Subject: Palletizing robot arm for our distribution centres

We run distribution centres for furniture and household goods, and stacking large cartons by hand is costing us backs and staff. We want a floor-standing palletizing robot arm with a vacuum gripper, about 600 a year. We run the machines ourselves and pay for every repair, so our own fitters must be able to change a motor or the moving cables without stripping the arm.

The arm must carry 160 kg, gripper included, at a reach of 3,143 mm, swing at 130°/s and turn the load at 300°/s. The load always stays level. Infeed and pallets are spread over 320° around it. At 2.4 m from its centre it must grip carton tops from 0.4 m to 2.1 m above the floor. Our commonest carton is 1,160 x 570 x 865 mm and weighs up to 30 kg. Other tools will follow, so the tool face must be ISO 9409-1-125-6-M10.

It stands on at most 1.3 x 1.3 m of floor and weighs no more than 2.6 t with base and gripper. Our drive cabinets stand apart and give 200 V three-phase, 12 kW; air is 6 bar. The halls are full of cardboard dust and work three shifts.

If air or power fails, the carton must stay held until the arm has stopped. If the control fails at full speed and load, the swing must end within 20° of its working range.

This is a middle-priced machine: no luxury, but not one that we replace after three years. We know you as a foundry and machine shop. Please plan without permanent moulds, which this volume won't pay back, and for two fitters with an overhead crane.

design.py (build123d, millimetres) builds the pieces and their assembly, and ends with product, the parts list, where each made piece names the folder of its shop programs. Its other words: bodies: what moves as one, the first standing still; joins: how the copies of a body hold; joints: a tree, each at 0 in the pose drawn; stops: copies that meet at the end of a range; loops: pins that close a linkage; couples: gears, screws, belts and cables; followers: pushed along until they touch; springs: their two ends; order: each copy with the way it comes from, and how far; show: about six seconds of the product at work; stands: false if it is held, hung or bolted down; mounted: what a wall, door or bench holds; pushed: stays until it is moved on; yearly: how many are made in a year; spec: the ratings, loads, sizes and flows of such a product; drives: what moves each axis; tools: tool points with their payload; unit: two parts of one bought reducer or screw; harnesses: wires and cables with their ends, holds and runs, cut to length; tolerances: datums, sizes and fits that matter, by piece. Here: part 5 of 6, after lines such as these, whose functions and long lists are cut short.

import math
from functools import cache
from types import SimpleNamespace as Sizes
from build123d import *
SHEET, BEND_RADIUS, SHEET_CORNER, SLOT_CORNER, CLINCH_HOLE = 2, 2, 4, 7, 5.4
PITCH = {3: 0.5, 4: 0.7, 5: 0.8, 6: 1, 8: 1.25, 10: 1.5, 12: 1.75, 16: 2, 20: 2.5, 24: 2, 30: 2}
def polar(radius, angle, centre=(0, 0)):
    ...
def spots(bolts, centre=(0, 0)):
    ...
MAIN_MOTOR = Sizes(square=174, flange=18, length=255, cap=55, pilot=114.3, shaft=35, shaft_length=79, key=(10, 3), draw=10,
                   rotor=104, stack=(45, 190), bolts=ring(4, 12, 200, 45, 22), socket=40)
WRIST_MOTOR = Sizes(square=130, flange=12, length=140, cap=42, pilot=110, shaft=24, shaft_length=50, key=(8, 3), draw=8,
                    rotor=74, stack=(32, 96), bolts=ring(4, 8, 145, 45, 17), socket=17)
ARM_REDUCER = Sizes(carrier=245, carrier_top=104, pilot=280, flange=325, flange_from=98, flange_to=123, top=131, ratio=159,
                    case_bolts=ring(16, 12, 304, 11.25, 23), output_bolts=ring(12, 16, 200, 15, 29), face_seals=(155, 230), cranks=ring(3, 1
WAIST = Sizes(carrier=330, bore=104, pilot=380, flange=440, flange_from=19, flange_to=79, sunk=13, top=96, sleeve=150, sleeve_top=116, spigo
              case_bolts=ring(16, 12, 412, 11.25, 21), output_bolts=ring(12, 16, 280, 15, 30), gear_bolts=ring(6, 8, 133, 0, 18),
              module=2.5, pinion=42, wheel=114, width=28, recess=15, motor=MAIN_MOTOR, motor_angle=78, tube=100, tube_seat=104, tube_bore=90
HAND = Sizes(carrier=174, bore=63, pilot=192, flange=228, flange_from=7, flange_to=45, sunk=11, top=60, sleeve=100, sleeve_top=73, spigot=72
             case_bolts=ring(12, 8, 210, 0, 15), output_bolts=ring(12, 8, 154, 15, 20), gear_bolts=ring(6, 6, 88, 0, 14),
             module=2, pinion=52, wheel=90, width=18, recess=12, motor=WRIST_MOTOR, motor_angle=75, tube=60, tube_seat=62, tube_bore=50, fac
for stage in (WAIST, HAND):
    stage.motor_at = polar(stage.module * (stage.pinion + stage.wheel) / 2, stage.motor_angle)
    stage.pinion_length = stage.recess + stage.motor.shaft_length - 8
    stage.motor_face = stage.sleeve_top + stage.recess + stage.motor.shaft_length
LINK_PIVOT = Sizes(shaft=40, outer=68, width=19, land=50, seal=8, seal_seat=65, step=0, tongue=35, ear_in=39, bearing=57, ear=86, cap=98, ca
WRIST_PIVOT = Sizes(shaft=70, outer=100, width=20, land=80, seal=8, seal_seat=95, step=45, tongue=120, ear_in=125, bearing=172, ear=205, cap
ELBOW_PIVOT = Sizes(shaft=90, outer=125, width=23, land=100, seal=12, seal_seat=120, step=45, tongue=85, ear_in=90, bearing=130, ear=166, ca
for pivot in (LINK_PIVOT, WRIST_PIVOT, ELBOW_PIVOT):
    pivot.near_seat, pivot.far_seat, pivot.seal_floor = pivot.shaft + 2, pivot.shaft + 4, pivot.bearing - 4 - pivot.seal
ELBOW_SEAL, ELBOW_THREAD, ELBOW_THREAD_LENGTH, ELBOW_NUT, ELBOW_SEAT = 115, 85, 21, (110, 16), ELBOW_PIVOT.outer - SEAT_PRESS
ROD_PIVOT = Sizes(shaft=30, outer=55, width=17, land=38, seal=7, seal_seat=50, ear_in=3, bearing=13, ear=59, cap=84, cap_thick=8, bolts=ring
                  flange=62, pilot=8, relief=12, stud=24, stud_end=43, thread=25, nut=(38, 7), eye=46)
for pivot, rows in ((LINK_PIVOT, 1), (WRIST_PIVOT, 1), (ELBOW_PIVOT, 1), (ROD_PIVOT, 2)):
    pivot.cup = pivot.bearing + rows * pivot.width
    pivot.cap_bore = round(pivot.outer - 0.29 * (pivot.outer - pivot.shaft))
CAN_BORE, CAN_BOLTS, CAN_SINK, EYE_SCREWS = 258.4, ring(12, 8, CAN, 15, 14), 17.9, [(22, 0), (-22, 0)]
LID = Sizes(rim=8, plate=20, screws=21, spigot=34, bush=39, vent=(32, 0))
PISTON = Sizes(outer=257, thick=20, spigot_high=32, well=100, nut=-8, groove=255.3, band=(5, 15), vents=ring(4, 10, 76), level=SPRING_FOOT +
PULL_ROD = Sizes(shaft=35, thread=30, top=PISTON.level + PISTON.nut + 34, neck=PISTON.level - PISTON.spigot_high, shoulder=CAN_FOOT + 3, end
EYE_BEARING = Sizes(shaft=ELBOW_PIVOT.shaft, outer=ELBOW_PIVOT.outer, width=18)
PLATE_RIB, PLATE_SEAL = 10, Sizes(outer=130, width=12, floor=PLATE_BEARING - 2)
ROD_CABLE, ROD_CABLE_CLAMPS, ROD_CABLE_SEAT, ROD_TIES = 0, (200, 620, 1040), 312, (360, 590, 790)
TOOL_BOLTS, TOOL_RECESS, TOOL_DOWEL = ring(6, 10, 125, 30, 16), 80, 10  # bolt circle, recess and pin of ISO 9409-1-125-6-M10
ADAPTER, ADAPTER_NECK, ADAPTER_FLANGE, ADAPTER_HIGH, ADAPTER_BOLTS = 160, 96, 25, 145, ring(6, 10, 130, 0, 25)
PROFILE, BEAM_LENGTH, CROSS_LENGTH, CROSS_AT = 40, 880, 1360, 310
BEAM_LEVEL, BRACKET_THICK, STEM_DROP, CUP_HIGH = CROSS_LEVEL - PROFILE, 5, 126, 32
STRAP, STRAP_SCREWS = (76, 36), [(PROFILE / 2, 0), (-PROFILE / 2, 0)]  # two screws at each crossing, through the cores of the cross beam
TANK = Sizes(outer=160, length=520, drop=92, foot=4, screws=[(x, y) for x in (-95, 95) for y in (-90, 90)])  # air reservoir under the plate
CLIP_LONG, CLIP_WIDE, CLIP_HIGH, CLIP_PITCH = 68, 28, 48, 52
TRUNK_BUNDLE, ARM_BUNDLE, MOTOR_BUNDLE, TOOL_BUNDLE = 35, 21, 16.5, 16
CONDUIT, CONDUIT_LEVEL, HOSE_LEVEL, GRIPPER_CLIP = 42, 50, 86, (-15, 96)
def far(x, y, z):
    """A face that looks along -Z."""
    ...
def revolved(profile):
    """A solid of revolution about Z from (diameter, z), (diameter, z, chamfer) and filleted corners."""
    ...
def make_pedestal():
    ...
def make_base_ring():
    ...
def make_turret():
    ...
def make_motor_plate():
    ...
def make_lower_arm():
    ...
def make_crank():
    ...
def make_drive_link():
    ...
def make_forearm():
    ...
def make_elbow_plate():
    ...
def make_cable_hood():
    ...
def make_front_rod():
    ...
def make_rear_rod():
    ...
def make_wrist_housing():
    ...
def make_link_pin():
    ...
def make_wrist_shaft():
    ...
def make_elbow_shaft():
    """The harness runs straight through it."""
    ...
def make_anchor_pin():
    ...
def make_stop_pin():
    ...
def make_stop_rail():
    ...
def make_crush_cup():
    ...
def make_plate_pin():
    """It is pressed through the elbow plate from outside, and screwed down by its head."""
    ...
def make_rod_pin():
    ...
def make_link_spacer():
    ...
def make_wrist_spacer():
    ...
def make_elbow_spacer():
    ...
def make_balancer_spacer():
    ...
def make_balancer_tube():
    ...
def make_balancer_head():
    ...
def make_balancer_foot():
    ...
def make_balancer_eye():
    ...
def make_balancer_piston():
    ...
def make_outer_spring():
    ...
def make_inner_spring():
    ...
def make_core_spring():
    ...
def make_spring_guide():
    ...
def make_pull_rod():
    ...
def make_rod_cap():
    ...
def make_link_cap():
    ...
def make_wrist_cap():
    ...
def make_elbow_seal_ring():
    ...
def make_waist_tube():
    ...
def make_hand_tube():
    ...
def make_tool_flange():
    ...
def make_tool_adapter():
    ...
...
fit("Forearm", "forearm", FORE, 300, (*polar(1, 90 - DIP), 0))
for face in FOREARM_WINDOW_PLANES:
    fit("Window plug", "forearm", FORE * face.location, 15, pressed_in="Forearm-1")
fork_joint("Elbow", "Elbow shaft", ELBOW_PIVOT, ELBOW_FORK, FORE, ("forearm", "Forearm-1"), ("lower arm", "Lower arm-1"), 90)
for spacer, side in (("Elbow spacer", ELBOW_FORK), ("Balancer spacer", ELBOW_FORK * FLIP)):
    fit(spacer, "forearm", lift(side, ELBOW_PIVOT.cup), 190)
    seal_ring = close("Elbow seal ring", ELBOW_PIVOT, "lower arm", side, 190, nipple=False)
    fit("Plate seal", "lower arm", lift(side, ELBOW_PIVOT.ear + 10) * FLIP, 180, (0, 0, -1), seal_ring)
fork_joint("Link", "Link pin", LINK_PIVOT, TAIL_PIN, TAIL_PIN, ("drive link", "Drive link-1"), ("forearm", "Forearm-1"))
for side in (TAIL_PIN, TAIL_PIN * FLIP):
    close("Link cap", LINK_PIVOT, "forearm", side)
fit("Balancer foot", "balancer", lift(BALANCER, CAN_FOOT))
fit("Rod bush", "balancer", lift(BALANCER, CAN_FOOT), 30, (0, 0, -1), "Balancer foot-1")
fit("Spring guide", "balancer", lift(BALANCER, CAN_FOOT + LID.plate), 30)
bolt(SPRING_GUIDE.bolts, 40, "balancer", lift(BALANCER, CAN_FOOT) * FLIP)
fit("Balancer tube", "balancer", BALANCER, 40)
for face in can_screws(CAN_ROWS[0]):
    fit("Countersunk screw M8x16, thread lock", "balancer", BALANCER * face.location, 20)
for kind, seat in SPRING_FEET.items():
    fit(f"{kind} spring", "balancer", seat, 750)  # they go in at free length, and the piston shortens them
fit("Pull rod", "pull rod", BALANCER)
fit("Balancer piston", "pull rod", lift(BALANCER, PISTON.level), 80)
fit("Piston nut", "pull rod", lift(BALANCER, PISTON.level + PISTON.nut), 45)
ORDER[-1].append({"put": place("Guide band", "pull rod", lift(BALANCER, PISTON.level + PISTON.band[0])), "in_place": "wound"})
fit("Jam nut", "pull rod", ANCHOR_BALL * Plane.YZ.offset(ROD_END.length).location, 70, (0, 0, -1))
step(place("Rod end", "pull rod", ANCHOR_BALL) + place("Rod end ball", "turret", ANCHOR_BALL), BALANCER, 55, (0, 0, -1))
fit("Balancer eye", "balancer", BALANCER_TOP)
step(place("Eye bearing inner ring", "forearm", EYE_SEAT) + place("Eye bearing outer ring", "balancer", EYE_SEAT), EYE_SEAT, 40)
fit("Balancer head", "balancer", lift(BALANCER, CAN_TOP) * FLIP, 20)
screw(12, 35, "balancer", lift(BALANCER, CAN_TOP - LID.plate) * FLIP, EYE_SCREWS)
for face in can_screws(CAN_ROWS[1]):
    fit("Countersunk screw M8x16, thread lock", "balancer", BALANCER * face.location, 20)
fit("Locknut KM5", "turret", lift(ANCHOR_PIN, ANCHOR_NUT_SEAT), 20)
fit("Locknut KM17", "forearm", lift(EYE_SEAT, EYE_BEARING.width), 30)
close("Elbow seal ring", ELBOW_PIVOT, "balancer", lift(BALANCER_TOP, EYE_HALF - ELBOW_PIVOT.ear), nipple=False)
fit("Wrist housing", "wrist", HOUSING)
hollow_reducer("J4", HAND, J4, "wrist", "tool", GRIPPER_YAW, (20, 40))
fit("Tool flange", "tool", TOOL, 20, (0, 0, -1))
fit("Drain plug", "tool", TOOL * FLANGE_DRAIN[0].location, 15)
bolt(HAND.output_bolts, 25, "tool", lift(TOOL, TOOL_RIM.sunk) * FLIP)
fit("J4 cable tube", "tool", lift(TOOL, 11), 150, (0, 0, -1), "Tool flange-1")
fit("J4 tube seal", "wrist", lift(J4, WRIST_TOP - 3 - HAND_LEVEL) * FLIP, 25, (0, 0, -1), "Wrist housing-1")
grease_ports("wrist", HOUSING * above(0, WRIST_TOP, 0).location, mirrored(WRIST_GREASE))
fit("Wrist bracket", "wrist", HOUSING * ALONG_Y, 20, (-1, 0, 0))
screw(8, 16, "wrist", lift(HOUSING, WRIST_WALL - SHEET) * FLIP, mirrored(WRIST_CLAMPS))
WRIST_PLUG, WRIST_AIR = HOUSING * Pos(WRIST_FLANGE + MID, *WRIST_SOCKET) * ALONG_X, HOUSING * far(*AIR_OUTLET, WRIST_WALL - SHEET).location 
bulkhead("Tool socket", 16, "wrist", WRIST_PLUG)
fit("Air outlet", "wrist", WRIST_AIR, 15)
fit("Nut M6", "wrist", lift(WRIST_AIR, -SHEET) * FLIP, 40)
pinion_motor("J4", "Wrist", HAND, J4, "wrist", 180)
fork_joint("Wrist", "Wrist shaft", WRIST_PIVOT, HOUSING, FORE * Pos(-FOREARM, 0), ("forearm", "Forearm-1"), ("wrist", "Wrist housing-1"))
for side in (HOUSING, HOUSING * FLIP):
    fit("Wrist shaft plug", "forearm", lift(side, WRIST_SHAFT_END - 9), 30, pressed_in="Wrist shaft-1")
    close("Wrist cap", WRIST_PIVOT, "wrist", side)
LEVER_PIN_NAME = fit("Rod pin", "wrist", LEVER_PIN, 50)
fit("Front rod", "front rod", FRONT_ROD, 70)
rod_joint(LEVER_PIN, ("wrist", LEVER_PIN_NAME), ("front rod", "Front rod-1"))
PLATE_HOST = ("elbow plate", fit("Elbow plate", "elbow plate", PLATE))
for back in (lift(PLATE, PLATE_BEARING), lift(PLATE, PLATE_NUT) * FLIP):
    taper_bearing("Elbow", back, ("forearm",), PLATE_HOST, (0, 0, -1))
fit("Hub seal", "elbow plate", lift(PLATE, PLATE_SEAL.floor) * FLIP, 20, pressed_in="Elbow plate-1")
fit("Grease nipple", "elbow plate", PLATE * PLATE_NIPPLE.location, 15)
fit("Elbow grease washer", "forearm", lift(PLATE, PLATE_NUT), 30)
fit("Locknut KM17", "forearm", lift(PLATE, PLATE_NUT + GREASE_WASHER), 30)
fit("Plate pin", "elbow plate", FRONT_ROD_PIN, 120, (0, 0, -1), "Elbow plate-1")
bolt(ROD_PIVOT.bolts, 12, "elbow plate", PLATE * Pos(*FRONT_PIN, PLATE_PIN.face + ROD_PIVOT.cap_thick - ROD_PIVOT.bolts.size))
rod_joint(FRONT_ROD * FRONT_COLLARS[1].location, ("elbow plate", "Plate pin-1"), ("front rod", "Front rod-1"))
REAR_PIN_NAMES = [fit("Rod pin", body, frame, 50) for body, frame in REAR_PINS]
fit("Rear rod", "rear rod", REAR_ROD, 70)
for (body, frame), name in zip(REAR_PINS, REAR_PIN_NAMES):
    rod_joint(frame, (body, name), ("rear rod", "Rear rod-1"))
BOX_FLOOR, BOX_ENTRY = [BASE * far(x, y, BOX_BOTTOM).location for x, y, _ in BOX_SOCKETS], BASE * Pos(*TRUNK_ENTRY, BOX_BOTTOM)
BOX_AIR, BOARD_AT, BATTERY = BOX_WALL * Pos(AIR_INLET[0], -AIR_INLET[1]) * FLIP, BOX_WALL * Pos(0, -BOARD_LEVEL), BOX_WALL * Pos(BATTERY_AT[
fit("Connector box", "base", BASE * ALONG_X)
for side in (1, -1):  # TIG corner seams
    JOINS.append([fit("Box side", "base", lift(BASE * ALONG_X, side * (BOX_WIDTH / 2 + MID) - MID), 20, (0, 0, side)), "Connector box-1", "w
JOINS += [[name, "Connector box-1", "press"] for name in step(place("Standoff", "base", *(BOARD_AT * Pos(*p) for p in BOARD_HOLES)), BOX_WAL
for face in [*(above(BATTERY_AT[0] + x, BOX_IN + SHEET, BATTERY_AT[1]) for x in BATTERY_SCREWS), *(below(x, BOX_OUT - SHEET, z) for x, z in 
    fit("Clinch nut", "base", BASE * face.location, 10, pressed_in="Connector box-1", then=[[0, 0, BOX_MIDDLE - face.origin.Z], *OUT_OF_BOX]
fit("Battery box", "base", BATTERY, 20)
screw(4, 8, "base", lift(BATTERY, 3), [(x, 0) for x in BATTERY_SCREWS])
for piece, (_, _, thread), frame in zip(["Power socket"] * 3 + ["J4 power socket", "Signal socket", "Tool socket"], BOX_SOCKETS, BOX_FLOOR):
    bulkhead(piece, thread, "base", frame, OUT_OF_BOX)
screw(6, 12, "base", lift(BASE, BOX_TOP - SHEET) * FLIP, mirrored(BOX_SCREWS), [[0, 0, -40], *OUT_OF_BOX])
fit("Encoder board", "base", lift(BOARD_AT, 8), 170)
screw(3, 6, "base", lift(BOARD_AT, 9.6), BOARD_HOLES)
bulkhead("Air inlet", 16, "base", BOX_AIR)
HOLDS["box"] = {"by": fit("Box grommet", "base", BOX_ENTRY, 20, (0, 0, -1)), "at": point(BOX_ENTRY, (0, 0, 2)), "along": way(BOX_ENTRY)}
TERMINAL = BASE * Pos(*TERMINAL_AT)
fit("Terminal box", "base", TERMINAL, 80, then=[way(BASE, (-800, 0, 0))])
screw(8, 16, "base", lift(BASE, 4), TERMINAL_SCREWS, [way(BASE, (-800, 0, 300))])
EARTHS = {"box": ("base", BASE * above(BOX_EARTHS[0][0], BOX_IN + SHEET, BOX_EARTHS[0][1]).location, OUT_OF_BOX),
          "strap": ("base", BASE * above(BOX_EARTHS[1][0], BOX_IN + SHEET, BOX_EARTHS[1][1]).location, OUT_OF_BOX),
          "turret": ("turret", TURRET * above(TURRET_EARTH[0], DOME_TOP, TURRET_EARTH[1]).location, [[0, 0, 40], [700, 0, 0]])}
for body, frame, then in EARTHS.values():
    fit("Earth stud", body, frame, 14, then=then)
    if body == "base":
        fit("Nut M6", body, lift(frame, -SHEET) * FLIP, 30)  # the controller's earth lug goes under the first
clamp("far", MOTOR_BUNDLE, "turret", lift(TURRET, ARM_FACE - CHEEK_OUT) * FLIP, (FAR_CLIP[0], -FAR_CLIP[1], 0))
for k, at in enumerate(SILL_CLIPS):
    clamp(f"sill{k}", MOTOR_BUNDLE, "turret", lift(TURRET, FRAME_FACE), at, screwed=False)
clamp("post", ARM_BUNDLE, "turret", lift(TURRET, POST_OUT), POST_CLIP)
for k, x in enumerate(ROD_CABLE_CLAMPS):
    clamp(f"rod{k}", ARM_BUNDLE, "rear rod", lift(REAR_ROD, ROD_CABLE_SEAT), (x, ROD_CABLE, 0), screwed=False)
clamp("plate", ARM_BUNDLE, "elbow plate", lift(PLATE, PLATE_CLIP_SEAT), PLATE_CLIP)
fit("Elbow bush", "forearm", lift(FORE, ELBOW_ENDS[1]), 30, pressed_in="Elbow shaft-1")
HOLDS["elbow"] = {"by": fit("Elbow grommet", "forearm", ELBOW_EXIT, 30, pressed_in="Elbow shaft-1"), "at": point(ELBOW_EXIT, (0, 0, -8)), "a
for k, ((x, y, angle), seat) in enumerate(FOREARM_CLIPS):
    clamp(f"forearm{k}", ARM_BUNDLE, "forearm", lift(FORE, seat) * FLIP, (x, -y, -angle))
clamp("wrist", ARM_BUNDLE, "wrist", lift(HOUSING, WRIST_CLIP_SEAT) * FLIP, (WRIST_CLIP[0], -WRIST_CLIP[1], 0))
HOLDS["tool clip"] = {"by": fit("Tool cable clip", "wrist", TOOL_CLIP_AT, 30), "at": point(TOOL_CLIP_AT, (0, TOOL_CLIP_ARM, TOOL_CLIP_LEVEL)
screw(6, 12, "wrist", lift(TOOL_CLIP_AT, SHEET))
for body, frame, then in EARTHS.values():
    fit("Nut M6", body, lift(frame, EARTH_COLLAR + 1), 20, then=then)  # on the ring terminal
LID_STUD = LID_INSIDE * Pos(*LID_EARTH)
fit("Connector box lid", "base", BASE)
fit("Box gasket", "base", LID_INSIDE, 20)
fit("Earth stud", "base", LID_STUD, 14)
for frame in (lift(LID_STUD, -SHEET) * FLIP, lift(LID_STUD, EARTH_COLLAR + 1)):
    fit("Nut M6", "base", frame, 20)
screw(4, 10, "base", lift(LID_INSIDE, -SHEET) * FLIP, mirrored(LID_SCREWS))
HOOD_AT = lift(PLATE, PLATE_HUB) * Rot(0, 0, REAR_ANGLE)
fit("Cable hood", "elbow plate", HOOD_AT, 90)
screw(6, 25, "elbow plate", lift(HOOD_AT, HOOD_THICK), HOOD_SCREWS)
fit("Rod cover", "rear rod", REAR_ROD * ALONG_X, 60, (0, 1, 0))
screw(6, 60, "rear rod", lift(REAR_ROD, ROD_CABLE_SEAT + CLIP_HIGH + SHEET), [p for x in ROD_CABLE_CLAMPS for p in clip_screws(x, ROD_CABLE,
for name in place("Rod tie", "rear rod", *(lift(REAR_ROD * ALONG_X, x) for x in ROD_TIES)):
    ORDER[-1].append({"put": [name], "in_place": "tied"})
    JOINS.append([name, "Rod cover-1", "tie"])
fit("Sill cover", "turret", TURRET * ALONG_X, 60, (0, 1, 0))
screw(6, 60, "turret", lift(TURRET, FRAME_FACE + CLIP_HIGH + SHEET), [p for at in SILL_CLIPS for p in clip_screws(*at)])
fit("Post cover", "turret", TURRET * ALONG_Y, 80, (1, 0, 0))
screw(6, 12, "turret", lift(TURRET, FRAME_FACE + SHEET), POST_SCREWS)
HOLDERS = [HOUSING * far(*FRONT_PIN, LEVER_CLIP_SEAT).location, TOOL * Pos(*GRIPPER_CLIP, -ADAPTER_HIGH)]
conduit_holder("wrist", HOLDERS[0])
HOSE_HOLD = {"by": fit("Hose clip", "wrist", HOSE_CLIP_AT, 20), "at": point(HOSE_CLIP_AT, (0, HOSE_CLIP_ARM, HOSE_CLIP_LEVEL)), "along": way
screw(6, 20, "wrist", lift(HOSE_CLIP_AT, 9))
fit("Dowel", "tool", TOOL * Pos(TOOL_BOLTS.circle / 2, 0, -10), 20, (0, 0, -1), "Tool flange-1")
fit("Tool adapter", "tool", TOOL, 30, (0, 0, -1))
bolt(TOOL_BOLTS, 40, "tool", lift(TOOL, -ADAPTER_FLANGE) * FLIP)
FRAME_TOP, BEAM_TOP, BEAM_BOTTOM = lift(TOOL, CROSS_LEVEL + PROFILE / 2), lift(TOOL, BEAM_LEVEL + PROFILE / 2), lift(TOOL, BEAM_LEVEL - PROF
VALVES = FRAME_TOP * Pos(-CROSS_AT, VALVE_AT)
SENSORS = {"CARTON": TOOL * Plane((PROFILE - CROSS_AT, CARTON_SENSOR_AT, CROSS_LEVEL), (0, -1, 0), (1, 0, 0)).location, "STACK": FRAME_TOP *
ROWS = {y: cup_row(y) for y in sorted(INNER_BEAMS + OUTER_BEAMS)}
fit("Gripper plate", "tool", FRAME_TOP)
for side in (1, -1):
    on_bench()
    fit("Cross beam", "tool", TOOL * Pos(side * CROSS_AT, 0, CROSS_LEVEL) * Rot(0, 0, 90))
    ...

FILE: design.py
for y, row in ROWS.items():
    straps = [(side * CROSS_AT, crossing) for side in (1, -1) for crossing in CROSSINGS if abs(crossing - y) <= PROFILE / 2]
    joints = [(x + across, crossing) for x, crossing in straps for across, _ in STRAP_SCREWS]
    on_bench()
    name = fit(f"{row.kind} beam", "tool", TOOL * Pos(0, y, BEAM_LEVEL))
    step(place("Slot nut", "tool", *(BEAM_TOP * Pos(*p, -SLOT_LIP) for p in joints), *(BEAM_BOTTOM * far(x, row.slot, SLOT_LIP).location for x in (0, *row.places))), TOOL, BEAM_LENGTH, (1, 0, 0))
    for side in (1, -1):
        fit("End cap 40" if row.kind == "Inner" else "End cap 80", "tool", TOOL * Plane((side * BEAM_LENGTH / 2, y, BEAM_LEVEL), (0, 1, 0), (side, 0, 0)).location, 15, pressed_in=name)
    step(place(row.bracket, "tool", *(row.frame * Pos(x, 0, -BRACKET_THICK) * Rot(0, 0, 90 * row.outward) for x in row.places)), TOOL, 20, (0, 0, -1))
    screw(8, 16, "tool", lift(row.frame, -BRACKET_THICK) * FLIP, [(x, 0) for x in row.places])
    row.ejector_name = fit(row.ejector, "tool", row.frame, 20, (0, 0, -1))
    screw(8, 50, "tool", lift(row.frame, -PROFILE) * FLIP)
    row.stem_names = step(place("Spring stem", "tool", *row.stems), TOOL, 60, (0, 0, -1))
    step(place("Thin nut M16", "tool", *(lift(stem, BRACKET_THICK) for stem in row.stems)), TOOL, 50)
    step(place("Suction cup", "tool", *(lift(stem, -STEM_DROP) for stem in row.stems)), TOOL, 20, (0, 0, -1))
    off_bench(f"beam {y}", TOOL, 30, (0, 0, -1))
    step(place("Beam strap", "tool", *(FRAME_TOP * Pos(*p) for p in straps)), TOOL, 20)
    screw(8, 55, "tool", lift(FRAME_TOP, BRACKET_THICK), joints)
fit("Valve terminal", "tool", VALVES, 30)
screw(8, 30, "tool", lift(VALVES, 20), VALVE_SCREWS, [[0, 0, 120]])
VALVE_INLET = VALVES * Pos(*VALVE_AIR) * ALONG_X
fit("Check valve", "tool", VALVE_INLET, 12)
for frame in SENSORS.values():
    fit("Carton sensor", "tool", frame, 30)
    screw(8, 16, "tool", lift(frame, 5), [SENSOR_SCREW])
off_bench("gripper", TOOL, 40, (0, 0, -1))
bolt(ADAPTER_BOLTS, 40, "tool", FRAME_TOP * FLIP)
conduit_holder("tool", HOLDERS[1], [[250 * v for v in way(TOOL, (0, 1, 0))]])
fit("Air reservoir", "tool", FRAME_TOP, 260, (0, 0, -1))
screw(8, 16, "tool", lift(FRAME_TOP, -TANK.foot) * FLIP, TANK.screws)
fit("Carton", "tool", lift(BEAM_BOTTOM, -BRACKET_THICK - STEM_DROP - CUP_HIGH), 50, (0, 0, -1))


# ================================================================ wiring and air
# The controller stands apart, and its cables end at the sockets of the connector box.
#   200 V three-phase, servo amplifier axes 1-3: 0.83 N m/A, so 32 A for J1 and 43 A for J2 and J3 (110 A for a second), M40 power sockets, 16 mm2 wires in an open braid, motors J1-J3
#   200 V three-phase, servo amplifier axis 4: 9 A (27 A for a second), M23 power socket, 1.5 mm2 screened robot cable, motor J4
#   90 V DC, the amplifier's four brake outputs: 0.4 A each, pins 4 and 5 of the same sockets, 0.5 mm2 wires (for J4 two cores of its 1.5 mm2 cable), the brakes
#   Protective earth: its own cable to the stud of the connector box, 16 mm2 on to the turret's stud, a lead to the lid, and pin 3 of each motor
#   5 V DC from the servo card, 0.7 A: signal socket, encoder board (a 0.5 A fuse each), screened cables, the four encoders
#   6 V DC from the battery box, under 1 mA: encoder board, the same cables, the encoders' turn counters
#   24 V DC from the I/O unit in the terminal box, 0.8 A: tool sockets, screened 12-core cable, six valves, six blow-off valves, pressure switch
#   Air at 6 bar from the terminal box: air inlet, 10 mm hose (PA12 beside the motor wires), wrist outlet, check valve, valve terminal with its reservoir, 6 mm hoses, ejectors and cups
# Stop buttons and fence open the controller's two contactors: drives and brake outputs drop, while the air keeps the vacuum: the valves are open without current.
# VACUUM is true while every row that is on holds -40 kPa, and the robot lifts only then. The two outer rows share one command.
# Only BLOW lets the carton go: an ejector without air or current shuts its cups off by a non-return valve.
# If the air fails, the check valve shuts and PRESSURE stops the robot at 4.2 bar, under the working pressure with all rows on; the reservoir runs the four inner ejectors for 2 s more, or all six for 1.3 s, and the longest stop takes 1 s.
def plug(on, by, frame, at=(0, 0, 0), out=(0, 0, 1), **more):
    return {"on": on, "by": by, "at": point(frame, at), "out": way(frame, out), **more}


def contacts(on, frame, count, circle, **more):
    """Crimp contacts, which snap into the insulator of a panel socket from behind."""
    return plug(on, "ferrule", frame, (0, 0, -16), (0, 0, -1), pins={str(k + 1): point(frame, (*polar(circle / 2, 360 * k / count), -16)) for k in range(count)}, **more)


def hose(size, start, end, colour="blue", material="PU"):
    return {"kind": f"{material} hose {size}x{round(0.7 * size)} {colour}", "d": size, "from": start, "to": end}


def holder(k, level):
    return {"by": f"Conduit holder-{k + 1}", "at": point(HOLDERS[k], (0, 0, level)), "along": way(HOLDERS[k], (1, 0, 0))}


def covered(cover, *via):
    return {"via": list(via), "cover": cover}


AXES = ["J1", "J2", "J3", "J4"]
CORES = ["brown", "blue", "white", "green", "pink", "yellow", "black", "grey", "red", "violet", "orange", "grey-pink"]
SIGNAL_NETS = ["+5V", "GND", *(f"{axis}_{line}" for axis in AXES for line in "AB"), "BAT_SENSE", "SCREEN"]
TOOL_NETS = ["+24V", "0V", *(f"VALVE{k}" for k in range(1, 6)), "BLOW", "PRESSURE", "VACUUM", *SENSORS]
TOOL_CORES = [[net, str(k + 1), str(k + 1), CORES[k], 0.8 if k < 2 else 0.25 if net == "BLOW" else 0.1] for k, net in enumerate(TOOL_NETS)]

POWER_PINS = [("U", 1, "brown"), ("V", 2, "black"), ("PE", 3, "green-yellow"), ("BRAKE+", 4, "red"), ("BRAKE-", 5, "blue"), ("W", 6, "grey")]
AMPS = {"J1": 32, "J2": 43, "J3": 43, "J4": 9, "PE": 0, "BRAKE+": 0.4, "BRAKE-": 0.4}


def encoder_cable(axis, start, end):
    nets = [f"{axis}_5V", "GND", f"{axis}_A", f"{axis}_B", "VBAT", "SCREEN"]
    return {"kind": "6x0.25 screened twisted-pair robot cable", "d": 6.1, "from": start, "to": end, "cores": [[net, str(k + 1), str(k + 1), CORES[k], 0.17 if k < 2 else 0.01] for k, net in enumerate(nets)]}


def tool_cable(start, end):
    return {"kind": "12x0.14 screened robot cable", "d": 6.3, "from": start, "to": end, "cores": TOOL_CORES}


def sensor_cable(net, *more):
    cores = [["+24V", "1", "1", "brown", 0.03], *more, ["0V", "3", "3", "blue", 0.08], [net, "4", "4", "black", 0.01]]
    return {"kind": f"{len(cores)}x0.25 cable", "d": 4.6 if more else 4.3, "from": "sensor", "to": "valves", "cores": cores}


def wrist_lines(starts, ends):
    """What runs up the arm: power and encoder of J4, tool signals and air."""
    power, encoder, tool, air = zip(starts, ends)
    cores = [[f"J4_{net}", str(pin), str(pin), colour, AMPS.get(net, AMPS["J4"])] for net, pin, colour in POWER_PINS]
    return [{"kind": "6x1.5 screened robot cable", "d": 10, "from": power[0], "to": power[1], "cores": cores}, encoder_cable("J4", *encoder), tool_cable(*tool), hose(10, *air, "black", "PA12")]


def motor_ends(axis, size, power_leaves, signal_leaves):
    motor = MOTORS[axis]
    power, signal = motor_sockets(motor.sizes)
    return {f"{axis} motor": plug(motor.housing, size, motor.frame, power, (0, -1, 0), exit=way(motor.frame, power_leaves)),
            f"{axis} encoder": plug(motor.cap, "M12 8", motor.frame, signal, (0, -1, 0), exit=way(motor.frame, signal_leaves))}


def coupling_ends(other, side):
    """The harness parts under the rear rod's cover, so that the arm's, which wears, is changed alone."""
    return {name: {"by": by, "body": "rear rod", "at": point(REAR_ROD, at), "out": way(REAR_ROD, (side, 0, 0)), "mates": f"{other}.{name}"} for name, (by, at) in COUPLINGS.items()}


def earth(stud, frame, out):
    return plug(f"Earth stud-{stud}", "ring M6", frame, (0, 0, EARTH_COLLAR), out, row=way(frame))


def breakout(frame, at, along):
    return {"at": point(frame, at), "along": way(frame, along)}


def beside(hold, distance):
    """Where a sleeve ends, short of a clamp."""
    return {"at": [round(p + distance * v, 3) for p, v in zip(HOLDS[hold]["at"], HOLDS[hold]["along"])], "along": HOLDS[hold]["along"]}


def harness(name, ends, runs, **more):
    passed = [stop for run in runs for stop in (run["via"] if isinstance(run, dict) else run)]
    return {"name": name, "after": HOLDS["tool clip"]["by"], "ends": ends, "holds": {hold: HOLDS[hold] for hold in HOLDS if hold in passed}, "runs": runs, **more}


COUPLINGS = {f"{name} coupling": (by, (sum(ROD_CABLE_CLAMPS[:2]) / 2, y, ROD_CABLE_SEAT + CLIP_HIGH / 2 + z))
             for name, by, y, z in (("power", "M17 6", 14, -13), ("encoder", "M12 8", 14, 11), ("tool", "M12 12", -14, 11), ("air", "fitting", -14, -13))}
COUPLING_TAILS = (165, 180, 180, 220)
ENDS = {**motor_ends("J1", "M40 6", (0, 0, -1), (-1, 0, 0)), **motor_ends("J2", "M40 6", (0, 0, -1), (-1, 0, 0)), **motor_ends("J3", "M40 6", (0, 0, -1), (1, 0, 0)),
        **{f"{axis} socket": contacts(f"Power socket-{k + 1}", BOX_FLOOR[k], 6, 24, amps=70, mm2=16) for k, axis in enumerate(AXES[:3])},
        **{f"{axis} board": {"board": "Encoder board-1", "ref": axis, "keyed": "axis label"} for axis in AXES}, **coupling_ends("Arm", -1),
        "J4 socket": contacts("J4 power socket-1", BOX_FLOOR[3], 6, 14, amps=28, mm2=4), "tool in": plug("Tool socket-2", "M12 12", BOX_FLOOR[5], (0, 0, -28), (0, 0, -1)),
        "air in": plug("Air inlet-1", "fitting", BOX_AIR, (0, 0, -16), (0, 0, -1)), "box earth": earth(1, EARTHS["box"][1], (0, 1, 0)), "turret earth": earth(3, EARTHS["turret"][1], (-1, 0, 0))}
WIRES = [["PE", "box earth.1", "turret earth.1", "16 mm2 PTFE flex 600 V green-yellow", 0],
         *([f"{axis}_{net}", f"{axis} socket.{pin}", f"{axis} motor.{pin}", f"{0.5 if 'BRAKE' in net else 16} mm2 PTFE flex 600 V {colour}", AMPS.get(net, AMPS[axis])] for axis in AXES[:3] for net, pin, colour in POWER_PINS)]
HOLDS |= {"J1 fork": {"at": [180, 150, 1470], "along": [0.4, 0.4, 0.8]}, "J2 fork": {"at": [-350, 410, 1425], "along": [-0.6, 0.75, 0.3]}, "J3 fork": {"at": [-350, -265, 1415], "along": [-0.6, -0.75, 0.3]},
          "J4 fork": breakout(HOUSING, (-260, -40, -240), (-1, 0.2, 0)),
          "post sleeve": beside("post", 40), "rod0 sleeve": beside("rod0", -40), "rod2 sleeve": beside("rod2", 40), "plate sleeve": beside("plate", 40)}
LEVER_TIES = {f"tie{k}": {"tie": "Wrist housing-1", **breakout(HOUSING, (x, 178 - 0.713 * (x + 260), WRIST_WALL - 4), (-1, 0.713, 0))} for k, x in enumerate((-235, -265, -380, -405))}
HARNESSES = [
    harness("Robot", ENDS, wires=WIRES, cables=[*(encoder_cable(axis, f"{axis} board", f"{axis} encoder") for axis in AXES[:3]), *wrist_lines(["J4 socket", "J4 board", "tool in", "air in"], COUPLINGS)], runs=[
        *(covered("sleeve", f"{axis} socket", 260, point(BASE, (x / 2, (y + TRUNK_ENTRY[1]) / 2, 800)), "box") for axis, (x, y, _) in zip(AXES, BOX_SOCKETS)),
        *([f"{axis} board", 260, point(BASE, (x, 325, 850)), "box"] for axis, x in zip(AXES, (-36, -14, 14, 36))),
        ["tool in", 230, point(BASE, (-55, 290, 810)), "box"],
        ["air in", 400, point(BASE, (85, 345, 940)), point(BASE, (30, 310, 800)), "box"],
        ["box earth", 235, point(BASE, (-60, 272, 790)), "box"],
        ["trunk", 215, [15, -25, 1425], [60, -65, 1385], "turret earth"],
        # The trunk hangs free on the J1 axis for 0.9 m, and twists over all its length
        covered("braid", "box", 1555, point(BASE, (0, 290, 490)), point(BASE, (0, 145, 340)), [0, 0, 515], [0, 0, 1075], "trunk"),
        covered("sleeve", "trunk", 310, [25, 35, 1437], [125, 85, 1430], "J1 fork"),
        covered("sleeve", "trunk", 520, [-30, 40, 1440], [-85, 170, 1430], [-85, 290, 1390], [-140, 330, 1360], "far"),
        covered("sleeve", "far", 190, [-300, 345, 1380], "J2 fork"),
        covered("sleeve", "trunk", 350, [-10, -40, 1435], [-25, -130, 1413], [-70, -182, 1360], "sill1", 80, "sill0", 185, [-300, -205, 1365], "J3 fork"),
        covered("braid", "trunk", 440, [15, -45, 1445], [45, -135, 1445], [95, -197, 1475], [140, -202, 1545], "post", 40, "post sleeve"),
        covered("blue-grey sleeve 38", "post sleeve", 480, [205, -255, 1765], [205, -330, 1905], "rod0 sleeve"),
        covered("braid", "rod0 sleeve", 40, "rod0"),
        *(["rod0", length, name] for name, length in zip(COUPLINGS, COUPLING_TAILS)),
        *(covered("sleeve", f"{axis} fork", length, f"{axis} motor") for axis, length in zip(AXES, (130, 150, 160))),
        *([f"{axis} fork", length, f"{axis} encoder"] for axis, length in zip(AXES, (215, 250, 260))),
    ]),
    harness("Arm", {**coupling_ends("Robot", 1), **motor_ends("J4", "M17 6", (1, 0, 0), (1, 0, 0)), "air out": plug("Air outlet-1", "fitting", WRIST_AIR, (0, 0, 50)),
                    "tool out": plug("Tool socket-1", "M12 12", WRIST_PLUG, (0, 0, -28), (0, 0, -1), exit=way(HOUSING, (0, 0, -1)))},
            cables=wrist_lines(COUPLINGS, ["J4 motor", "J4 encoder", "tool out", "air out"]), runs=[
        *([name, length, "rod1"] for name, length in zip(COUPLINGS, COUPLING_TAILS)),
        covered("braid", "rod1", 421, "rod2", 40, "rod2 sleeve"),
        covered("blue-grey sleeve 38", "rod2 sleeve", 530, [135, -350, 3085], [70, -350, 3145], [-40, -320, 3060], "plate sleeve"),
        # The elbow twists it over the 0.6 m of its shaft; the wrist only bends it
        covered("braid", "plate sleeve", 40, "plate", 890, point(HOOD_AT, (85, 0, 62)), point(FORE, (0, 0, 240)), "elbow"),
        covered("braid", "elbow", 545, point(FORE, (-5, 25, -395)), point(FORE, (-25, 100, -410)), point(FORE, (-55, 160, -350)), point(FORE, (-100, 178, -240)), "forearm0", 400, "forearm1", 460, "forearm2"),
        covered("braid", "forearm2", 480, point(HOUSING, (0, -50, -255)), "wrist", 92, "J4 fork"),
        *(["J4 fork", length, point(HOUSING, (-345, 40, -245)), end] for end, length in (("J4 motor", 285), ("J4 encoder", 320))),
        covered("braid", "J4 fork", 255, point(HOUSING, (-350, -15, -180)), "tool clip"),
        ["tool clip", 145, "tool out"], ["tool clip", 168, "air out"],
    ]),
    harness("Lid earth", {"box stud": earth(2, EARTHS["strap"][1], (1, 0, 0)), "lid stud": earth(4, LID_STUD, (1, 0, 0))}, [["box stud", 300, point(BASE, (20, 330, 985)), "lid stud"]],
            wires=[["PE", "box stud.1", "lid stud.1", "10 mm2 PTFE flex 600 V green-yellow", 0]]),
    harness("Signal", {"board": {"board": "Encoder board-1", "ref": "J5"}, "socket": contacts("Signal socket-1", BOX_FLOOR[4], 12, 16)}, [covered("twisted", "board", 190, point(BASE, (-35, 305, 820)), "socket")],
            wires=[[net, f"board.{k + 1}", f"socket.{k + 1}", f"0.25 mm2 {CORES[k]}", 0.7 if k < 2 else 0.01] for k, net in enumerate(SIGNAL_NETS)]),
    harness("Battery", {"board": {"board": "Encoder board-1", "ref": "J6"}, "cells": plug("Battery box-1", "lead", BATTERY, (BATTERY_BUSH, 0, -6), (0, 0, -1))},
            [covered("twisted", "cells", 120, point(BASE, (58, 290, 825)), "board")], wires=[["GND", "cells.1", "board.1", "0.25 mm2 black", 0.01], ["BAT", "cells.2", "board.2", "0.25 mm2 red", 0.01]]),
    {"name": "Tool feed", "ends": {"box": plug("Terminal box-1", "lead", TERMINAL * TERMINAL_PORTS[0].location), "robot": plug("Tool socket-2", "M12 12", BOX_FLOOR[5], (0, 0, 20))},
     "holds": {"sleeve end": breakout(BOX_FLOOR[5], (0, 0, 100), (0, 0, 1))},
     "runs": [covered("orange sleeve 20", "box", 785, point(BASE, (-236, 40, 260)), point(BASE, (-170, 240, 270)), point(BASE, (-105, 305, 450)), "sleeve end"), ["sleeve end", 40, "robot"]],
     "cables": [{"kind": "12x0.25 screened cable orange", "d": 7.9, "from": "box", "to": "robot", "cores": TOOL_CORES}]},
    {"name": "Air feed", "ends": {"box": plug("Terminal box-1", "fitting", TERMINAL * TERMINAL_PORTS[1].location), "robot": plug("Air inlet-1", "fitting", BOX_AIR, (0, 0, 20))},
     "runs": [covered("brown conduit 20", "box", 1180, point(BASE, (-115, 130, 285)), point(BASE, (-80, 215, 520)), point(BASE, (20, 150, 820)), point(BASE, (85, 130, 975)), "robot")], "cables": [hose(10, "box", "robot")]},

    {"name": "Gripper signals", "ends": {"robot": plug("Tool socket-1", "M12 12", WRIST_PLUG, (0, 0, 20)), "valves": plug("Valve terminal-1", "M12 12", VALVES, VALVE_SOCKET, (1, 0, 0))},
     "holds": {**LEVER_TIES, "lever": holder(0, CONDUIT_LEVEL), "gripper": holder(1, CONDUIT_LEVEL)},
     "runs": [["robot", 195, point(HOUSING, (-170, 80, 85)), "tie0", 37, "tie1", 150, "tie2", 31, "tie3", 110, "lever"],
              covered("dark blue conduit 32", "lever", 1540, [-2300, -80, 2740], [-2400, -170, 2625], [-2400, -260, 2415], [-2270, -170, 2220], "gripper"),
              ["gripper", 455, point(HOLDERS[1], (60, 40, 25)), point(HOLDERS[1], (-10, 70, -10)), point(HOLDERS[1], (-90, 60, 0)), "valves"]],
     "cables": [tool_cable("robot", "valves")]},
    {"name": "Gripper air", "ends": {"robot": plug("Air outlet-1", "fitting", WRIST_AIR, (-28, 0, 22), (-1, 0, 0)), "valves": plug("Check valve-1", "fitting", VALVE_INLET, (0, 0, CHECK_VALVE.length))},
     "holds": {"lever": HOSE_HOLD, "gripper": holder(1, HOSE_LEVEL)}, "cables": [hose(10, "robot", "valves")],
     "runs": [["robot", 29, "lever", 1220, [-2200, -100, 2435], [-2350, -150, 2335], [-2230, -150, 2245], "gripper", 410, point(HOLDERS[1], (60, 45, 90)), point(HOLDERS[1], (-10, 85, 100)), "valves"]]},
    {"name": "Reservoir air", "ends": {"tank": plug("Air reservoir-1", "fitting", FRAME_TOP, TANK_PORT, (-1, 0, 0)), "valves": plug("Valve terminal-1", "fitting", VALVES, VALVE_TANK, (-1, 0, 0))},
     "runs": [["tank", 380, point(FRAME_TOP, (-370, 15, -78)), point(FRAME_TOP, (-430, 90, -5)), "valves"]], "cables": [hose(10, "tank", "valves")]},
]
for k, ((net, frame), socket, length) in enumerate(zip(SENSORS.items(), SENSOR_INPUTS, (205, 230)), 1):
    HARNESSES.append({"name": f"Sensor {k}", "ends": {"sensor": plug(f"Carton sensor-{k}", "M12 4", frame, SENSOR_SOCKET, (0, -1, 0)), "valves": plug("Valve terminal-1", "M12 4", VALVES, socket, (0, 1, 0), keyed="label")},
                      "runs": [["sensor", length, "valves"]], "cables": [sensor_cable(net)]})
for k, (row, port) in enumerate(zip(ROWS.values(), VALVE_PORTS)):
    name, drop = row.ejector_name, math.copysign(60 if row.kind == "Inner" else 100, row.outward if row.kind == "Inner" and abs(row.slot) < VALVE_AT else -row.outward)
    HARNESSES.append({"name": f"Air {k + 1}", "ends": {"valve": plug("Valve terminal-1", "fitting", VALVES, port, (1, 0, 0)), "ejector": plug(name, "fitting", row.frame, EJECTOR_INLET, (-1, 0, 0))},
                      "runs": [["valve", (1050, 835, 810, 400, 405, 600)[k], point(VALVES, (100, port[1], 56)), point(FRAME_TOP, (-188, row.slot + drop, 15)), point(row.frame, (-195, drop / 2, -25)), "ejector"]], "cables": [hose(6, "valve", "ejector")]})
    HARNESSES.append({"name": f"Vacuum switch {k + 1}", "cables": [sensor_cable(f"VACUUM{k + 1}", ["BLOW", "2", "2", "white", 0.05])],
                      "ends": {"valves": plug("Valve terminal-1", "M8 4", VALVES, SWITCH_INPUTS[k], (1, 0, 0), keyed="row label"), "sensor": plug(name, "M8 4", row.frame, EJECTOR_SOCKET, (-1, 0, 0), keyed="row label")},
                      "runs": [["valves", (965, 750, 730, 295, 315, 530)[k], point(VALVES, (105, port[1], 32)), point(FRAME_TOP, (-198, row.slot + drop, 5)), point(row.frame, (-195, drop / 2, -15)), "sensor"]]})
    for (x, _), stem, stem_name, outlet in zip(row.cups, row.stems, row.stem_names, row.ports):
        HARNESSES.append({"name": f"Vacuum {stem_name.split('-')[1]}", "ends": {"ejector": plug(name, "fitting", row.frame, outlet, (0, 0, -1)), "cup": plug(stem_name, "fitting", stem, STEM_PORT, (1, 0, 0))},
                          "runs": [["ejector", {120: 130, 150: 135, 240: 240, 385: 385}[abs(x)], "cup"]], "cables": [hose(6, "ejector", "cup")]})


def copies(piece, shape):
    return [frame * shape for frame in PLACES[piece]]


if __name__ == "__main__":
    assembly = Compound(children=[
        *copies("Floor plate", make_floor_plate()),  # Floor plate
        *copies("Pedestal", make_pedestal()),  # Pedestal
        *copies("Base ring", make_base_ring()),  # Base ring
        *copies("Turret", make_turret()),  # Turret
        *copies("Motor plate", make_motor_plate()),  # Motor plate
        *copies("Lower arm", make_lower_arm()),  # Lower arm
        *copies("Crank", make_crank()),  # Crank
        *copies("Drive link", make_drive_link()),  # Drive link
        *copies("Forearm", make_forearm()),  # Forearm
        *copies("Elbow plate", make_elbow_plate()),  # Elbow plate
        *copies("Cable hood", make_cable_hood()),  # Cable hood
        *copies("Front rod", make_front_rod()),  # Front rod
        *copies("Rear rod", make_rear_rod()),  # Rear rod
        *copies("Wrist housing", make_wrist_housing()),  # Wrist housing
        *copies("Link pin", make_link_pin()),  # Link pin
        *copies("Wrist shaft", make_wrist_shaft()),  # Wrist shaft
        *copies("Elbow shaft", make_elbow_shaft()),  # Elbow shaft
        *copies("Rod pin", make_rod_pin()),  # Rod pin
        *copies("Anchor pin", make_anchor_pin()),  # Anchor pin
        *copies("J1 stop pin", make_stop_pin()),  # J1 stop pin
        *copies("J1 stop rail", make_stop_rail()),  # J1 stop rail
        *copies("Link spacer", make_link_spacer()),  # Link spacer
        *copies("Wrist spacer", make_wrist_spacer()),  # Wrist spacer
        *copies("Elbow spacer", make_elbow_spacer()),  # Elbow spacer
        *copies("Rod cap", make_rod_cap()),  # Rod cap
        *copies("Link cap", make_link_cap()),  # Link cap
        *copies("Wrist cap", make_wrist_cap()),  # Wrist cap
        *copies("Elbow seal ring", make_elbow_seal_ring()),  # Elbow seal ring
        *copies("J1 cable tube", make_waist_tube()),  # J1 cable tube
        *copies("J4 cable tube", make_hand_tube()),  # J4 cable tube
        *copies("Tool flange", make_tool_flange()),  # Tool flange
        *copies("Tool adapter", make_tool_adapter()),  # Tool adapter
        *copies("J1 pinion", make_waist_pinion()),  # J1 pinion
        *copies("J4 pinion", make_hand_pinion()),  # J4 pinion
        *copies("J1 centre gear", make_waist_wheel()),  # J1 centre gear
        *copies("J4 centre gear", make_hand_wheel()),  # J4 centre gear
        *copies("Rod cover", make_rod_cover()),  # Rod cover
        *copies("Sill cover", make_sill_cover()),  # Sill cover
        *copies("Post cover", make_post_cover()),  # Post cover
        *copies("Harness bracket", make_harness_bracket()),  # Harness bracket
        *copies("Wrist bracket", make_wrist_bracket()),  # Wrist bracket
        *copies("Index bracket", make_index_bracket()),  # Index bracket
        *copies("J1 pointer", make_waist_pointer()),  # J1 pointer
        *copies("Connector box", make_connector_box()),  # Connector box
        *copies("Connector box lid", make_connector_box_lid()),  # Connector box lid
        *copies("Box side", make_box_side()),  # Box side
        *copies("Box gasket", make_box_gasket()),  # Box gasket
        *copies("Gripper plate", make_gripper_plate()),  # Gripper plate
        *copies("Cup bracket", make_cup_bracket()),  # Cup bracket
        *copies("Beam strap", make_beam_strap()),  # Beam strap
        *copies("Inner beam", make_inner_beam()),  # Inner beam
        *copies("Outer beam", make_outer_beam()),  # Outer beam
        *copies("Cross beam", make_cross_beam()),  # Cross beam
        *copies("Encoder board", make_encoder_board()),  # Encoder board
        *copies("Balancer tube", make_balancer_tube()),  # Balancer tube
        *copies("Balancer head", make_balancer_head()),  # Balancer head
        *copies("Balancer foot", make_balancer_foot()),  # Balancer foot
        *copies("Balancer eye", make_balancer_eye()),  # Balancer eye
        *copies("Balancer piston", make_balancer_piston()),  # Balancer piston
        *copies("Pull rod", make_pull_rod()),  # Pull rod
        *copies("Balancer spacer", make_balancer_spacer()),  # Balancer spacer
        *copies("Outer spring", make_outer_spring()),  # Outer spring
        *copies("Inner spring", make_inner_spring()),  # Inner spring
        *copies("Core spring", make_core_spring()),  # Core spring
        *copies("Spring guide", make_spring_guide()),  # Spring guide
        *copies("Plate pin", make_plate_pin()),  # Plate pin
        *copies("J1 crush cup", make_crush_cup()),  # J1 crush cup
        *copies("Twin bracket", make_twin_bracket()),  # Twin bracket
        *copies("Main motor housing", make_motor_housing(MAIN_MOTOR)),  # Main motor housing
        *copies("Main motor stator", make_motor_stator(MAIN_MOTOR)),  # Main motor stator
        *copies("Main motor rotor", make_motor_rotor(MAIN_MOTOR)),  # Main motor rotor
        *copies("Main motor bearing", make_motor_bearing(MAIN_MOTOR)),  # Main motor bearing
        *copies("Main motor brake", make_motor_brake(MAIN_MOTOR)),  # Main motor brake
        *copies("Main motor encoder", make_encoder(MAIN_MOTOR)),  # Main motor encoder
        *copies("Main motor cap", make_encoder_cap(MAIN_MOTOR)),  # Main motor cap
        *copies("Wrist motor housing", make_motor_housing(WRIST_MOTOR)),  # Wrist motor housing
        *copies("Wrist motor stator", make_motor_stator(WRIST_MOTOR)),  # Wrist motor stator
        *copies("Wrist motor rotor", make_motor_rotor(WRIST_MOTOR)),  # Wrist motor rotor
        *copies("Wrist motor bearing", make_motor_bearing(WRIST_MOTOR)),  # Wrist motor bearing
        *copies("Wrist motor brake", make_motor_brake(WRIST_MOTOR)),  # Wrist motor brake
        *copies("Wrist motor encoder", make_encoder(WRIST_MOTOR)),  # Wrist motor encoder
        *copies("Wrist motor cap", make_encoder_cap(WRIST_MOTOR)),  # Wrist motor cap
        *copies("Main motor O-ring", make_o_ring(111, 2)),  # Main motor O-ring
        *copies("Wrist motor O-ring", make_o_ring(106.7, 2)),  # Wrist motor O-ring
        *copies("Arm reducer case", make_reducer_case(ARM_REDUCER)),  # Arm reducer case
        *copies("Arm reducer carrier", make_arm_carrier()),  # Arm reducer carrier
        *copies("Arm reducer input gear", make_input_gear()),  # Arm reducer input gear
        *copies("Arm reducer O-ring", make_o_ring(275, 3)),  # Arm reducer O-ring
        *copies("J1 reducer case", make_reducer_case(WAIST)),  # J1 reducer case
        *copies("J1 reducer carrier", make_hollow_carrier(WAIST)),  # J1 reducer carrier
        *copies("J1 reducer input", make_input_sleeve(WAIST)),  # J1 reducer input
        *copies("J1 reducer O-ring", make_o_ring(375, 3)),  # J1 reducer O-ring
        *copies("J4 reducer case", make_reducer_case(HAND)),  # J4 reducer case
        *copies("J4 reducer carrier", make_hollow_carrier(HAND)),  # J4 reducer carrier
        *copies("J4 reducer input", make_input_sleeve(HAND)),  # J4 reducer input
        *copies("J4 reducer O-ring", make_o_ring(187, 3)),  # J4 reducer O-ring
        *copies("Face O-ring 100", make_o_ring(100, 3)),  # Face O-ring 100
        *copies("Face O-ring 155", make_o_ring(155, 3)),  # Face O-ring 155
        *copies("Face O-ring 230", make_o_ring(230, 3)),  # Face O-ring 230
        *copies("Face O-ring 245", make_o_ring(245, 3)),  # Face O-ring 245
        *copies("J1 pinion washer", make_ring(10.5, 45, 4)),  # J1 pinion washer
        *copies("J4 pinion washer", make_ring(8.4, 34, 4)),  # J4 pinion washer
        *copies("Anchor washer", make_ring(13, 60, 5)),  # Anchor washer
        *copies("Link bearing cone", make_bearing_cone(LINK_PIVOT)),  # Link bearing cone
        *copies("Link bearing cup", make_bearing_cup(LINK_PIVOT)),  # Link bearing cup
        *copies("Link seal", make_seal(LINK_PIVOT.land, LINK_PIVOT.seal_seat, LINK_PIVOT.seal)),  # Link seal
        *copies("Wrist bearing cone", make_bearing_cone(WRIST_PIVOT)),  # Wrist bearing cone
        *copies("Wrist bearing cup", make_bearing_cup(WRIST_PIVOT)),  # Wrist bearing cup
        *copies("Wrist seal", make_seal(WRIST_PIVOT.land, WRIST_PIVOT.seal_seat, WRIST_PIVOT.seal)),  # Wrist seal
        *copies("Elbow bearing cone", make_bearing_cone(ELBOW_PIVOT)),  # Elbow bearing cone
        *copies("Elbow bearing cup", make_bearing_cup(ELBOW_PIVOT)),  # Elbow bearing cup
        *copies("Elbow seal", make_seal(ELBOW_PIVOT.land, ELBOW_PIVOT.seal_seat, ELBOW_PIVOT.seal)),  # Elbow seal
        *copies("Rod bearing cone", make_bearing_cone(ROD_PIVOT)),  # Rod bearing cone
        *copies("Rod bearing cup", make_bearing_cup(ROD_PIVOT)),  # Rod bearing cup
        *copies("Rod seal", make_seal(ROD_PIVOT.land, ROD_PIVOT.seal_seat, ROD_PIVOT.seal)),  # Rod seal
        *copies("Link shim", make_shim(LINK_PIVOT)),  # Link shim
        *copies("Wrist shim", make_shim(WRIST_PIVOT)),  # Wrist shim
        *copies("Elbow shim", make_shim(ELBOW_PIVOT)),  # Elbow shim
        *copies("Rod shim", make_shim(ROD_PIVOT)),  # Rod shim
        *copies("Elbow grease washer", make_grease_washer(90.2, 110.5, 124)),  # Elbow grease washer
        *copies("Eye bearing inner ring", make_ball_ring(EYE_BEARING, False)),  # Eye bearing inner ring
        *copies("Eye bearing outer ring", make_ball_ring(EYE_BEARING, True)),  # Eye bearing outer ring
        *copies("Rod end", make_rod_end()),  # Rod end
        *copies("Rod end ball", make_rod_end_ball()),  # Rod end ball
        *copies("Rod bush", make_ring(PULL_ROD.shaft + 0.08, LID.bush, LID.plate)),  # Rod bush
        *copies("Guide band", make_ring(PISTON.groove, CAN_BORE - 0.1, 9.7)),  # Guide band
        *copies("Piston nut", make_nut(PULL_ROD.thread, 46, 30)),  # Piston nut
        *copies("Jam nut", make_nut(PULL_ROD.thread, 46, 15)),  # Jam nut
        *copies("Clinch nut", make_clinch_nut()),  # Clinch nut
        *copies("Countersunk screw M8x16, thread lock", make_countersunk_screw()),  # Countersunk screw M8x16, thread lock
        *copies("Grease plug", make_grease_plug()),  # Grease plug
        *copies("Drain plug", make_drain_plug()),  # Drain plug
        *copies("Lifting eye", make_lifting_eye()),  # Lifting eye
        *copies("Plate seal", make_seal(100, 115, 9)),  # Plate seal
        *copies("Hub seal", make_seal(ELBOW_PIVOT.land, PLATE_SEAL.outer, PLATE_SEAL.width)),  # Hub seal
        *copies("Wrist shaft plug", make_sealing_cap(WRIST_PIVOT.bore)),  # Wrist shaft plug
        *copies("J1 tube seal", make_seal(100, 125, 13)),  # J1 tube seal
        *copies("J4 tube seal", make_seal(60, 80, 8)),  # J4 tube seal
        *copies("Locknut KM5", make_locknut(ROD_PIVOT.thread, *ROD_PIVOT.nut)),  # Locknut KM5
        *copies("Locknut KM17", make_locknut(ELBOW_THREAD, *ELBOW_NUT)),  # Locknut KM17
        *copies("Nut M6", make_nut(6, 10, 5.2)),  # Nut M6
        *copies("Thin nut M16", make_nut(16, 24, 8)),  # Thin nut M16
        *copies("Thin nut M25", make_nut(25, 30, 4)),  # Thin nut M25
        *copies("Thin nut M40", make_nut(40, 46, 5)),  # Thin nut M40
        *copies("Dowel", revolved([(0, 0), (TOOL_DOWEL, 0, 1), (TOOL_DOWEL, 20, 1), (0, 20)])),  # Dowel
        *copies("Standoff", make_ring(3, 4.2, 8)),  # Standoff
        *copies("Buffer", make_buffer()),  # Buffer
        *copies("Grease nipple", make_grease_nipple()),  # Grease nipple
        *copies("Cap nipple", make_flush_nipple()),  # Cap nipple
        *copies("Window plug", make_window_plug()),  # Window plug
        *copies("Earth stud", make_earth_stud()),  # Earth stud
        *copies("Conduit holder", make_conduit_holder()),  # Conduit holder
        *copies("Trunk clamp", make_cable_clamp(TRUNK_BUNDLE)),  # Trunk clamp
        *copies("Arm cable clamp", make_cable_clamp(ARM_BUNDLE)),  # Arm cable clamp
        *copies("Motor cable clamp", make_cable_clamp(MOTOR_BUNDLE)),  # Motor cable clamp
        *copies("Tool cable clip", make_tool_clip()),  # Tool cable clip
        *copies("Hose clip", make_hose_clip()),  # Hose clip
        *copies("Rod tie", make_rod_tie()),  # Rod tie
        *copies("Elbow bush", make_shaft_bush(56)),  # Elbow bush
        *copies("Elbow grommet", make_shaft_bush(ARM_BUNDLE)),  # Elbow grommet
        *copies("Box grommet", make_grommet(TRUNK_BUNDLE, 50, SHEET)),  # Box grommet
        *copies("Power socket", make_bulkhead(40, 38)),  # Power socket
        *copies("J4 power socket", make_bulkhead(25, 23)),  # J4 power socket
        *copies("Signal socket", make_bulkhead(25, 23)),  # Signal socket
        *copies("Tool socket", make_feed_through()),  # Tool socket
        *copies("Air inlet", make_bulkhead(16, 15, 7)),  # Air inlet
        *copies("Air outlet", make_air_outlet()),  # Air outlet
        *copies("Battery box", make_battery_box()),  # Battery box
        *copies("Terminal box", make_terminal_box()),  # Terminal box
        *copies("Slot nut", make_slot_nut()),  # Slot nut
        *copies("End cap 40", make_end_cap(1)),  # End cap 40
        *copies("End cap 80", make_end_cap(2)),  # End cap 80
        *copies("Spring stem", make_spring_stem()),  # Spring stem
        *copies("Suction cup", make_suction_cup()),  # Suction cup
        *copies("Ejector", make_ejector(INNER_PORTS)),  # Ejector
        *copies("Outer ejector", make_ejector(OUTER_PORTS)),  # Outer ejector

        *copies("Check valve", make_check_valve()),  # Check valve
        *copies("Air reservoir", make_air_reservoir()),  # Air reservoir
        *copies("Valve terminal", make_valve_terminal()),  # Valve terminal
        *copies("Carton sensor", make_carton_sensor()),  # Carton sensor
        *copies("Carton", make_carton()),  # Carton
        *copies("Cap screw M3x6, thread lock", make_screw(3, 6)),  # Cap screw M3x6, thread lock
        *copies("Cap screw M4x8, thread lock", make_screw(4, 8)),  # Cap screw M4x8, thread lock
        *copies("Cap screw M4x10, thread lock", make_screw(4, 10)),  # Cap screw M4x10, thread lock
        *copies("Cap screw M5x12, thread lock", make_screw(5, 12)),  # Cap screw M5x12, thread lock
        *copies("Cap screw M6x12, thread lock", make_screw(6, 12)),  # Cap screw M6x12, thread lock
        *copies("Cap screw M6x16, thread lock", make_screw(6, 16)),  # Cap screw M6x16, thread lock
        *copies("Cap screw M6x20, thread lock", make_screw(6, 20)),  # Cap screw M6x20, thread lock
        *copies("Cap screw M6x25, thread lock", make_screw(6, 25)),  # Cap screw M6x25, thread lock
        *copies("Cap screw M6x40, thread lock", make_screw(6, 40)),  # Cap screw M6x40, thread lock
        *copies("Cap screw M6x60, thread lock", make_screw(6, 60)),  # Cap screw M6x60, thread lock
        *copies("Cap screw M8x16, thread lock", make_screw(8, 16)),  # Cap screw M8x16, thread lock
        *copies("Cap screw M8x25, thread lock", make_screw(8, 25)),  # Cap screw M8x25, thread lock
        *copies("Cap screw M8x30, thread lock", make_screw(8, 30)),  # Cap screw M8x30, thread lock
        *copies("Cap screw M8x40, thread lock", make_screw(8, 40)),  # Cap screw M8x40, thread lock
        *copies("Cap screw M8x50, thread lock", make_screw(8, 50)),  # Cap screw M8x50, thread lock
        *copies("Cap screw M8x55, thread lock", make_screw(8, 55)),  # Cap screw M8x55, thread lock
        *copies("Cap screw M10x25, thread lock", make_screw(10, 25)),  # Cap screw M10x25, thread lock
        *copies("Cap screw M10x40, thread lock", make_screw(10, 40)),  # Cap screw M10x40, thread lock
        *copies("Cap screw M12x25, thread lock", make_screw(12, 25)),  # Cap screw M12x25, thread lock
        *copies("Cap screw M12x35, thread lock", make_screw(12, 35)),  # Cap screw M12x35, thread lock
        *copies("Cap screw M12x50, thread lock", make_screw(12, 50)),  # Cap screw M12x50, thread lock
        *copies("Cap screw M12x65, thread lock", make_screw(12, 65)),  # Cap screw M12x65, thread lock
        *copies("Cap screw M16x65, thread lock", make_screw(16, 65)),  # Cap screw M16x65, thread lock
        *copies("Cap screw M16x80, thread lock", make_screw(16, 80)),  # Cap screw M16x80, thread lock
        *copies("Cap screw M16x130, thread lock", make_screw(16, 130)),  # Cap screw M16x130, thread lock
        *copies("Cap screw M20x55, thread lock", make_screw(20, 55)),  # Cap screw M20x55, thread lock
    ])

YELLOW, SLATE, NAVY, PALE, BLACKENED = "#f2cf0c paint", "#3f4b63 paint", "#161d33 paint", "#c3cfdf paint", "blackened steel"
IRON, GREY_IRON, CAST_ALLOY, ALLOY, EXTRUSION = "ductile iron", "cast iron", "aluminium A356", "aluminium 6061-T6", "aluminium 6063-T6"
STEEL, MILD_STEEL, SHEET_STEEL, SHAFT_STEEL = "steel C45", "mild steel S235", "steel DC01", "alloy steel 42CrMo4"
MAIN_SERVO = "AC servo motor 200 V 5.5 kW, 36 N m at 43 A, 4000 rpm, with brake 48 N m and absolute encoder"
WRIST_SERVO = "AC servo motor 200 V 1.6 kW, 8 N m at 9.6 A, 4000 rpm, with brake 8 N m and absolute encoder"
ARM_GEARBOX = "cycloidal reducer size 500N, ratio 159, 4900 N m, with main bearings"
WAIST_GEARBOX = "hollow cycloidal reducer size 320C, ratio 51, 3136 N m, with main bearings"
HAND_GEARBOX = "hollow cycloidal reducer size 50C, ratio 36, 490 N m, with main bearings"
BALL_JOINT = "rod end bearing size 30, female M30x2, maintenance-free"
EJECTOR_UNIT = "vacuum ejector 6 bar, 100 l/min, with non-return valve, normally closed blow-off valve 24 V 1 W and vacuum switch"


def made(folder, material, finish, **more):
    return {"folder": folder, "material": material, "finish": finish, **more}


def bought(name, finish, grams, **more):
    return {"bought": name, "finish": finish, "grams": grams, **more}


def lip_seal(size, grams):
    return bought(f"radial shaft seal {size} NBR", "black rubber", grams, material="rubber NBR")


def threads(male, size, z0, z1, pitch=None, points=((0, 0),)):
    return [{"male": male, "d": size, "pitch": pitch or PITCH[size], "from": [x, y, z0], "to": [x, y, z1]} for x, y in points]


def ring_threads(bolts, z, inward):
    return threads(False, bolts.size, z, z + inward * bolts.thread, points=spots(bolts))


def pin_thread(at, face):
    return threads(False, ROD_PIVOT.stud, face - ROD_PIVOT.relief, face - ROD_PIVOT.stud_end - 2, points=[at])


def hinge(name, on, moves, frame, **more):
    return {"name": name, "type": "hinge", "on": on, "moves": moves, "at": point(frame), "axis": way(frame), **more}


def loop(first, second, frame):
    return {"between": [first, second], "at": point(frame), "axis": way(frame)}


def drive(axis, rated, peak, speed):
    return {"joint": axis, "by": [MOTORS[axis].stator, MOTORS[axis].rotor], "rated": rated, "peak": peak, "speed": speed, "brake": True}


def seat_fit(diameter, *at, **more):
    """A bore by its diameter and a point on its axis."""
    return {"at": list(at), "d": diameter, "size": "H7", "ra": 1.6, **more}


def levels_held(band, x, y, *levels):
    """Faces in the stack of a pair of taper bearings. Together they stray less than the shims take up either way."""
    return [{"at": [x, y, z], "place": band} for z in levels]
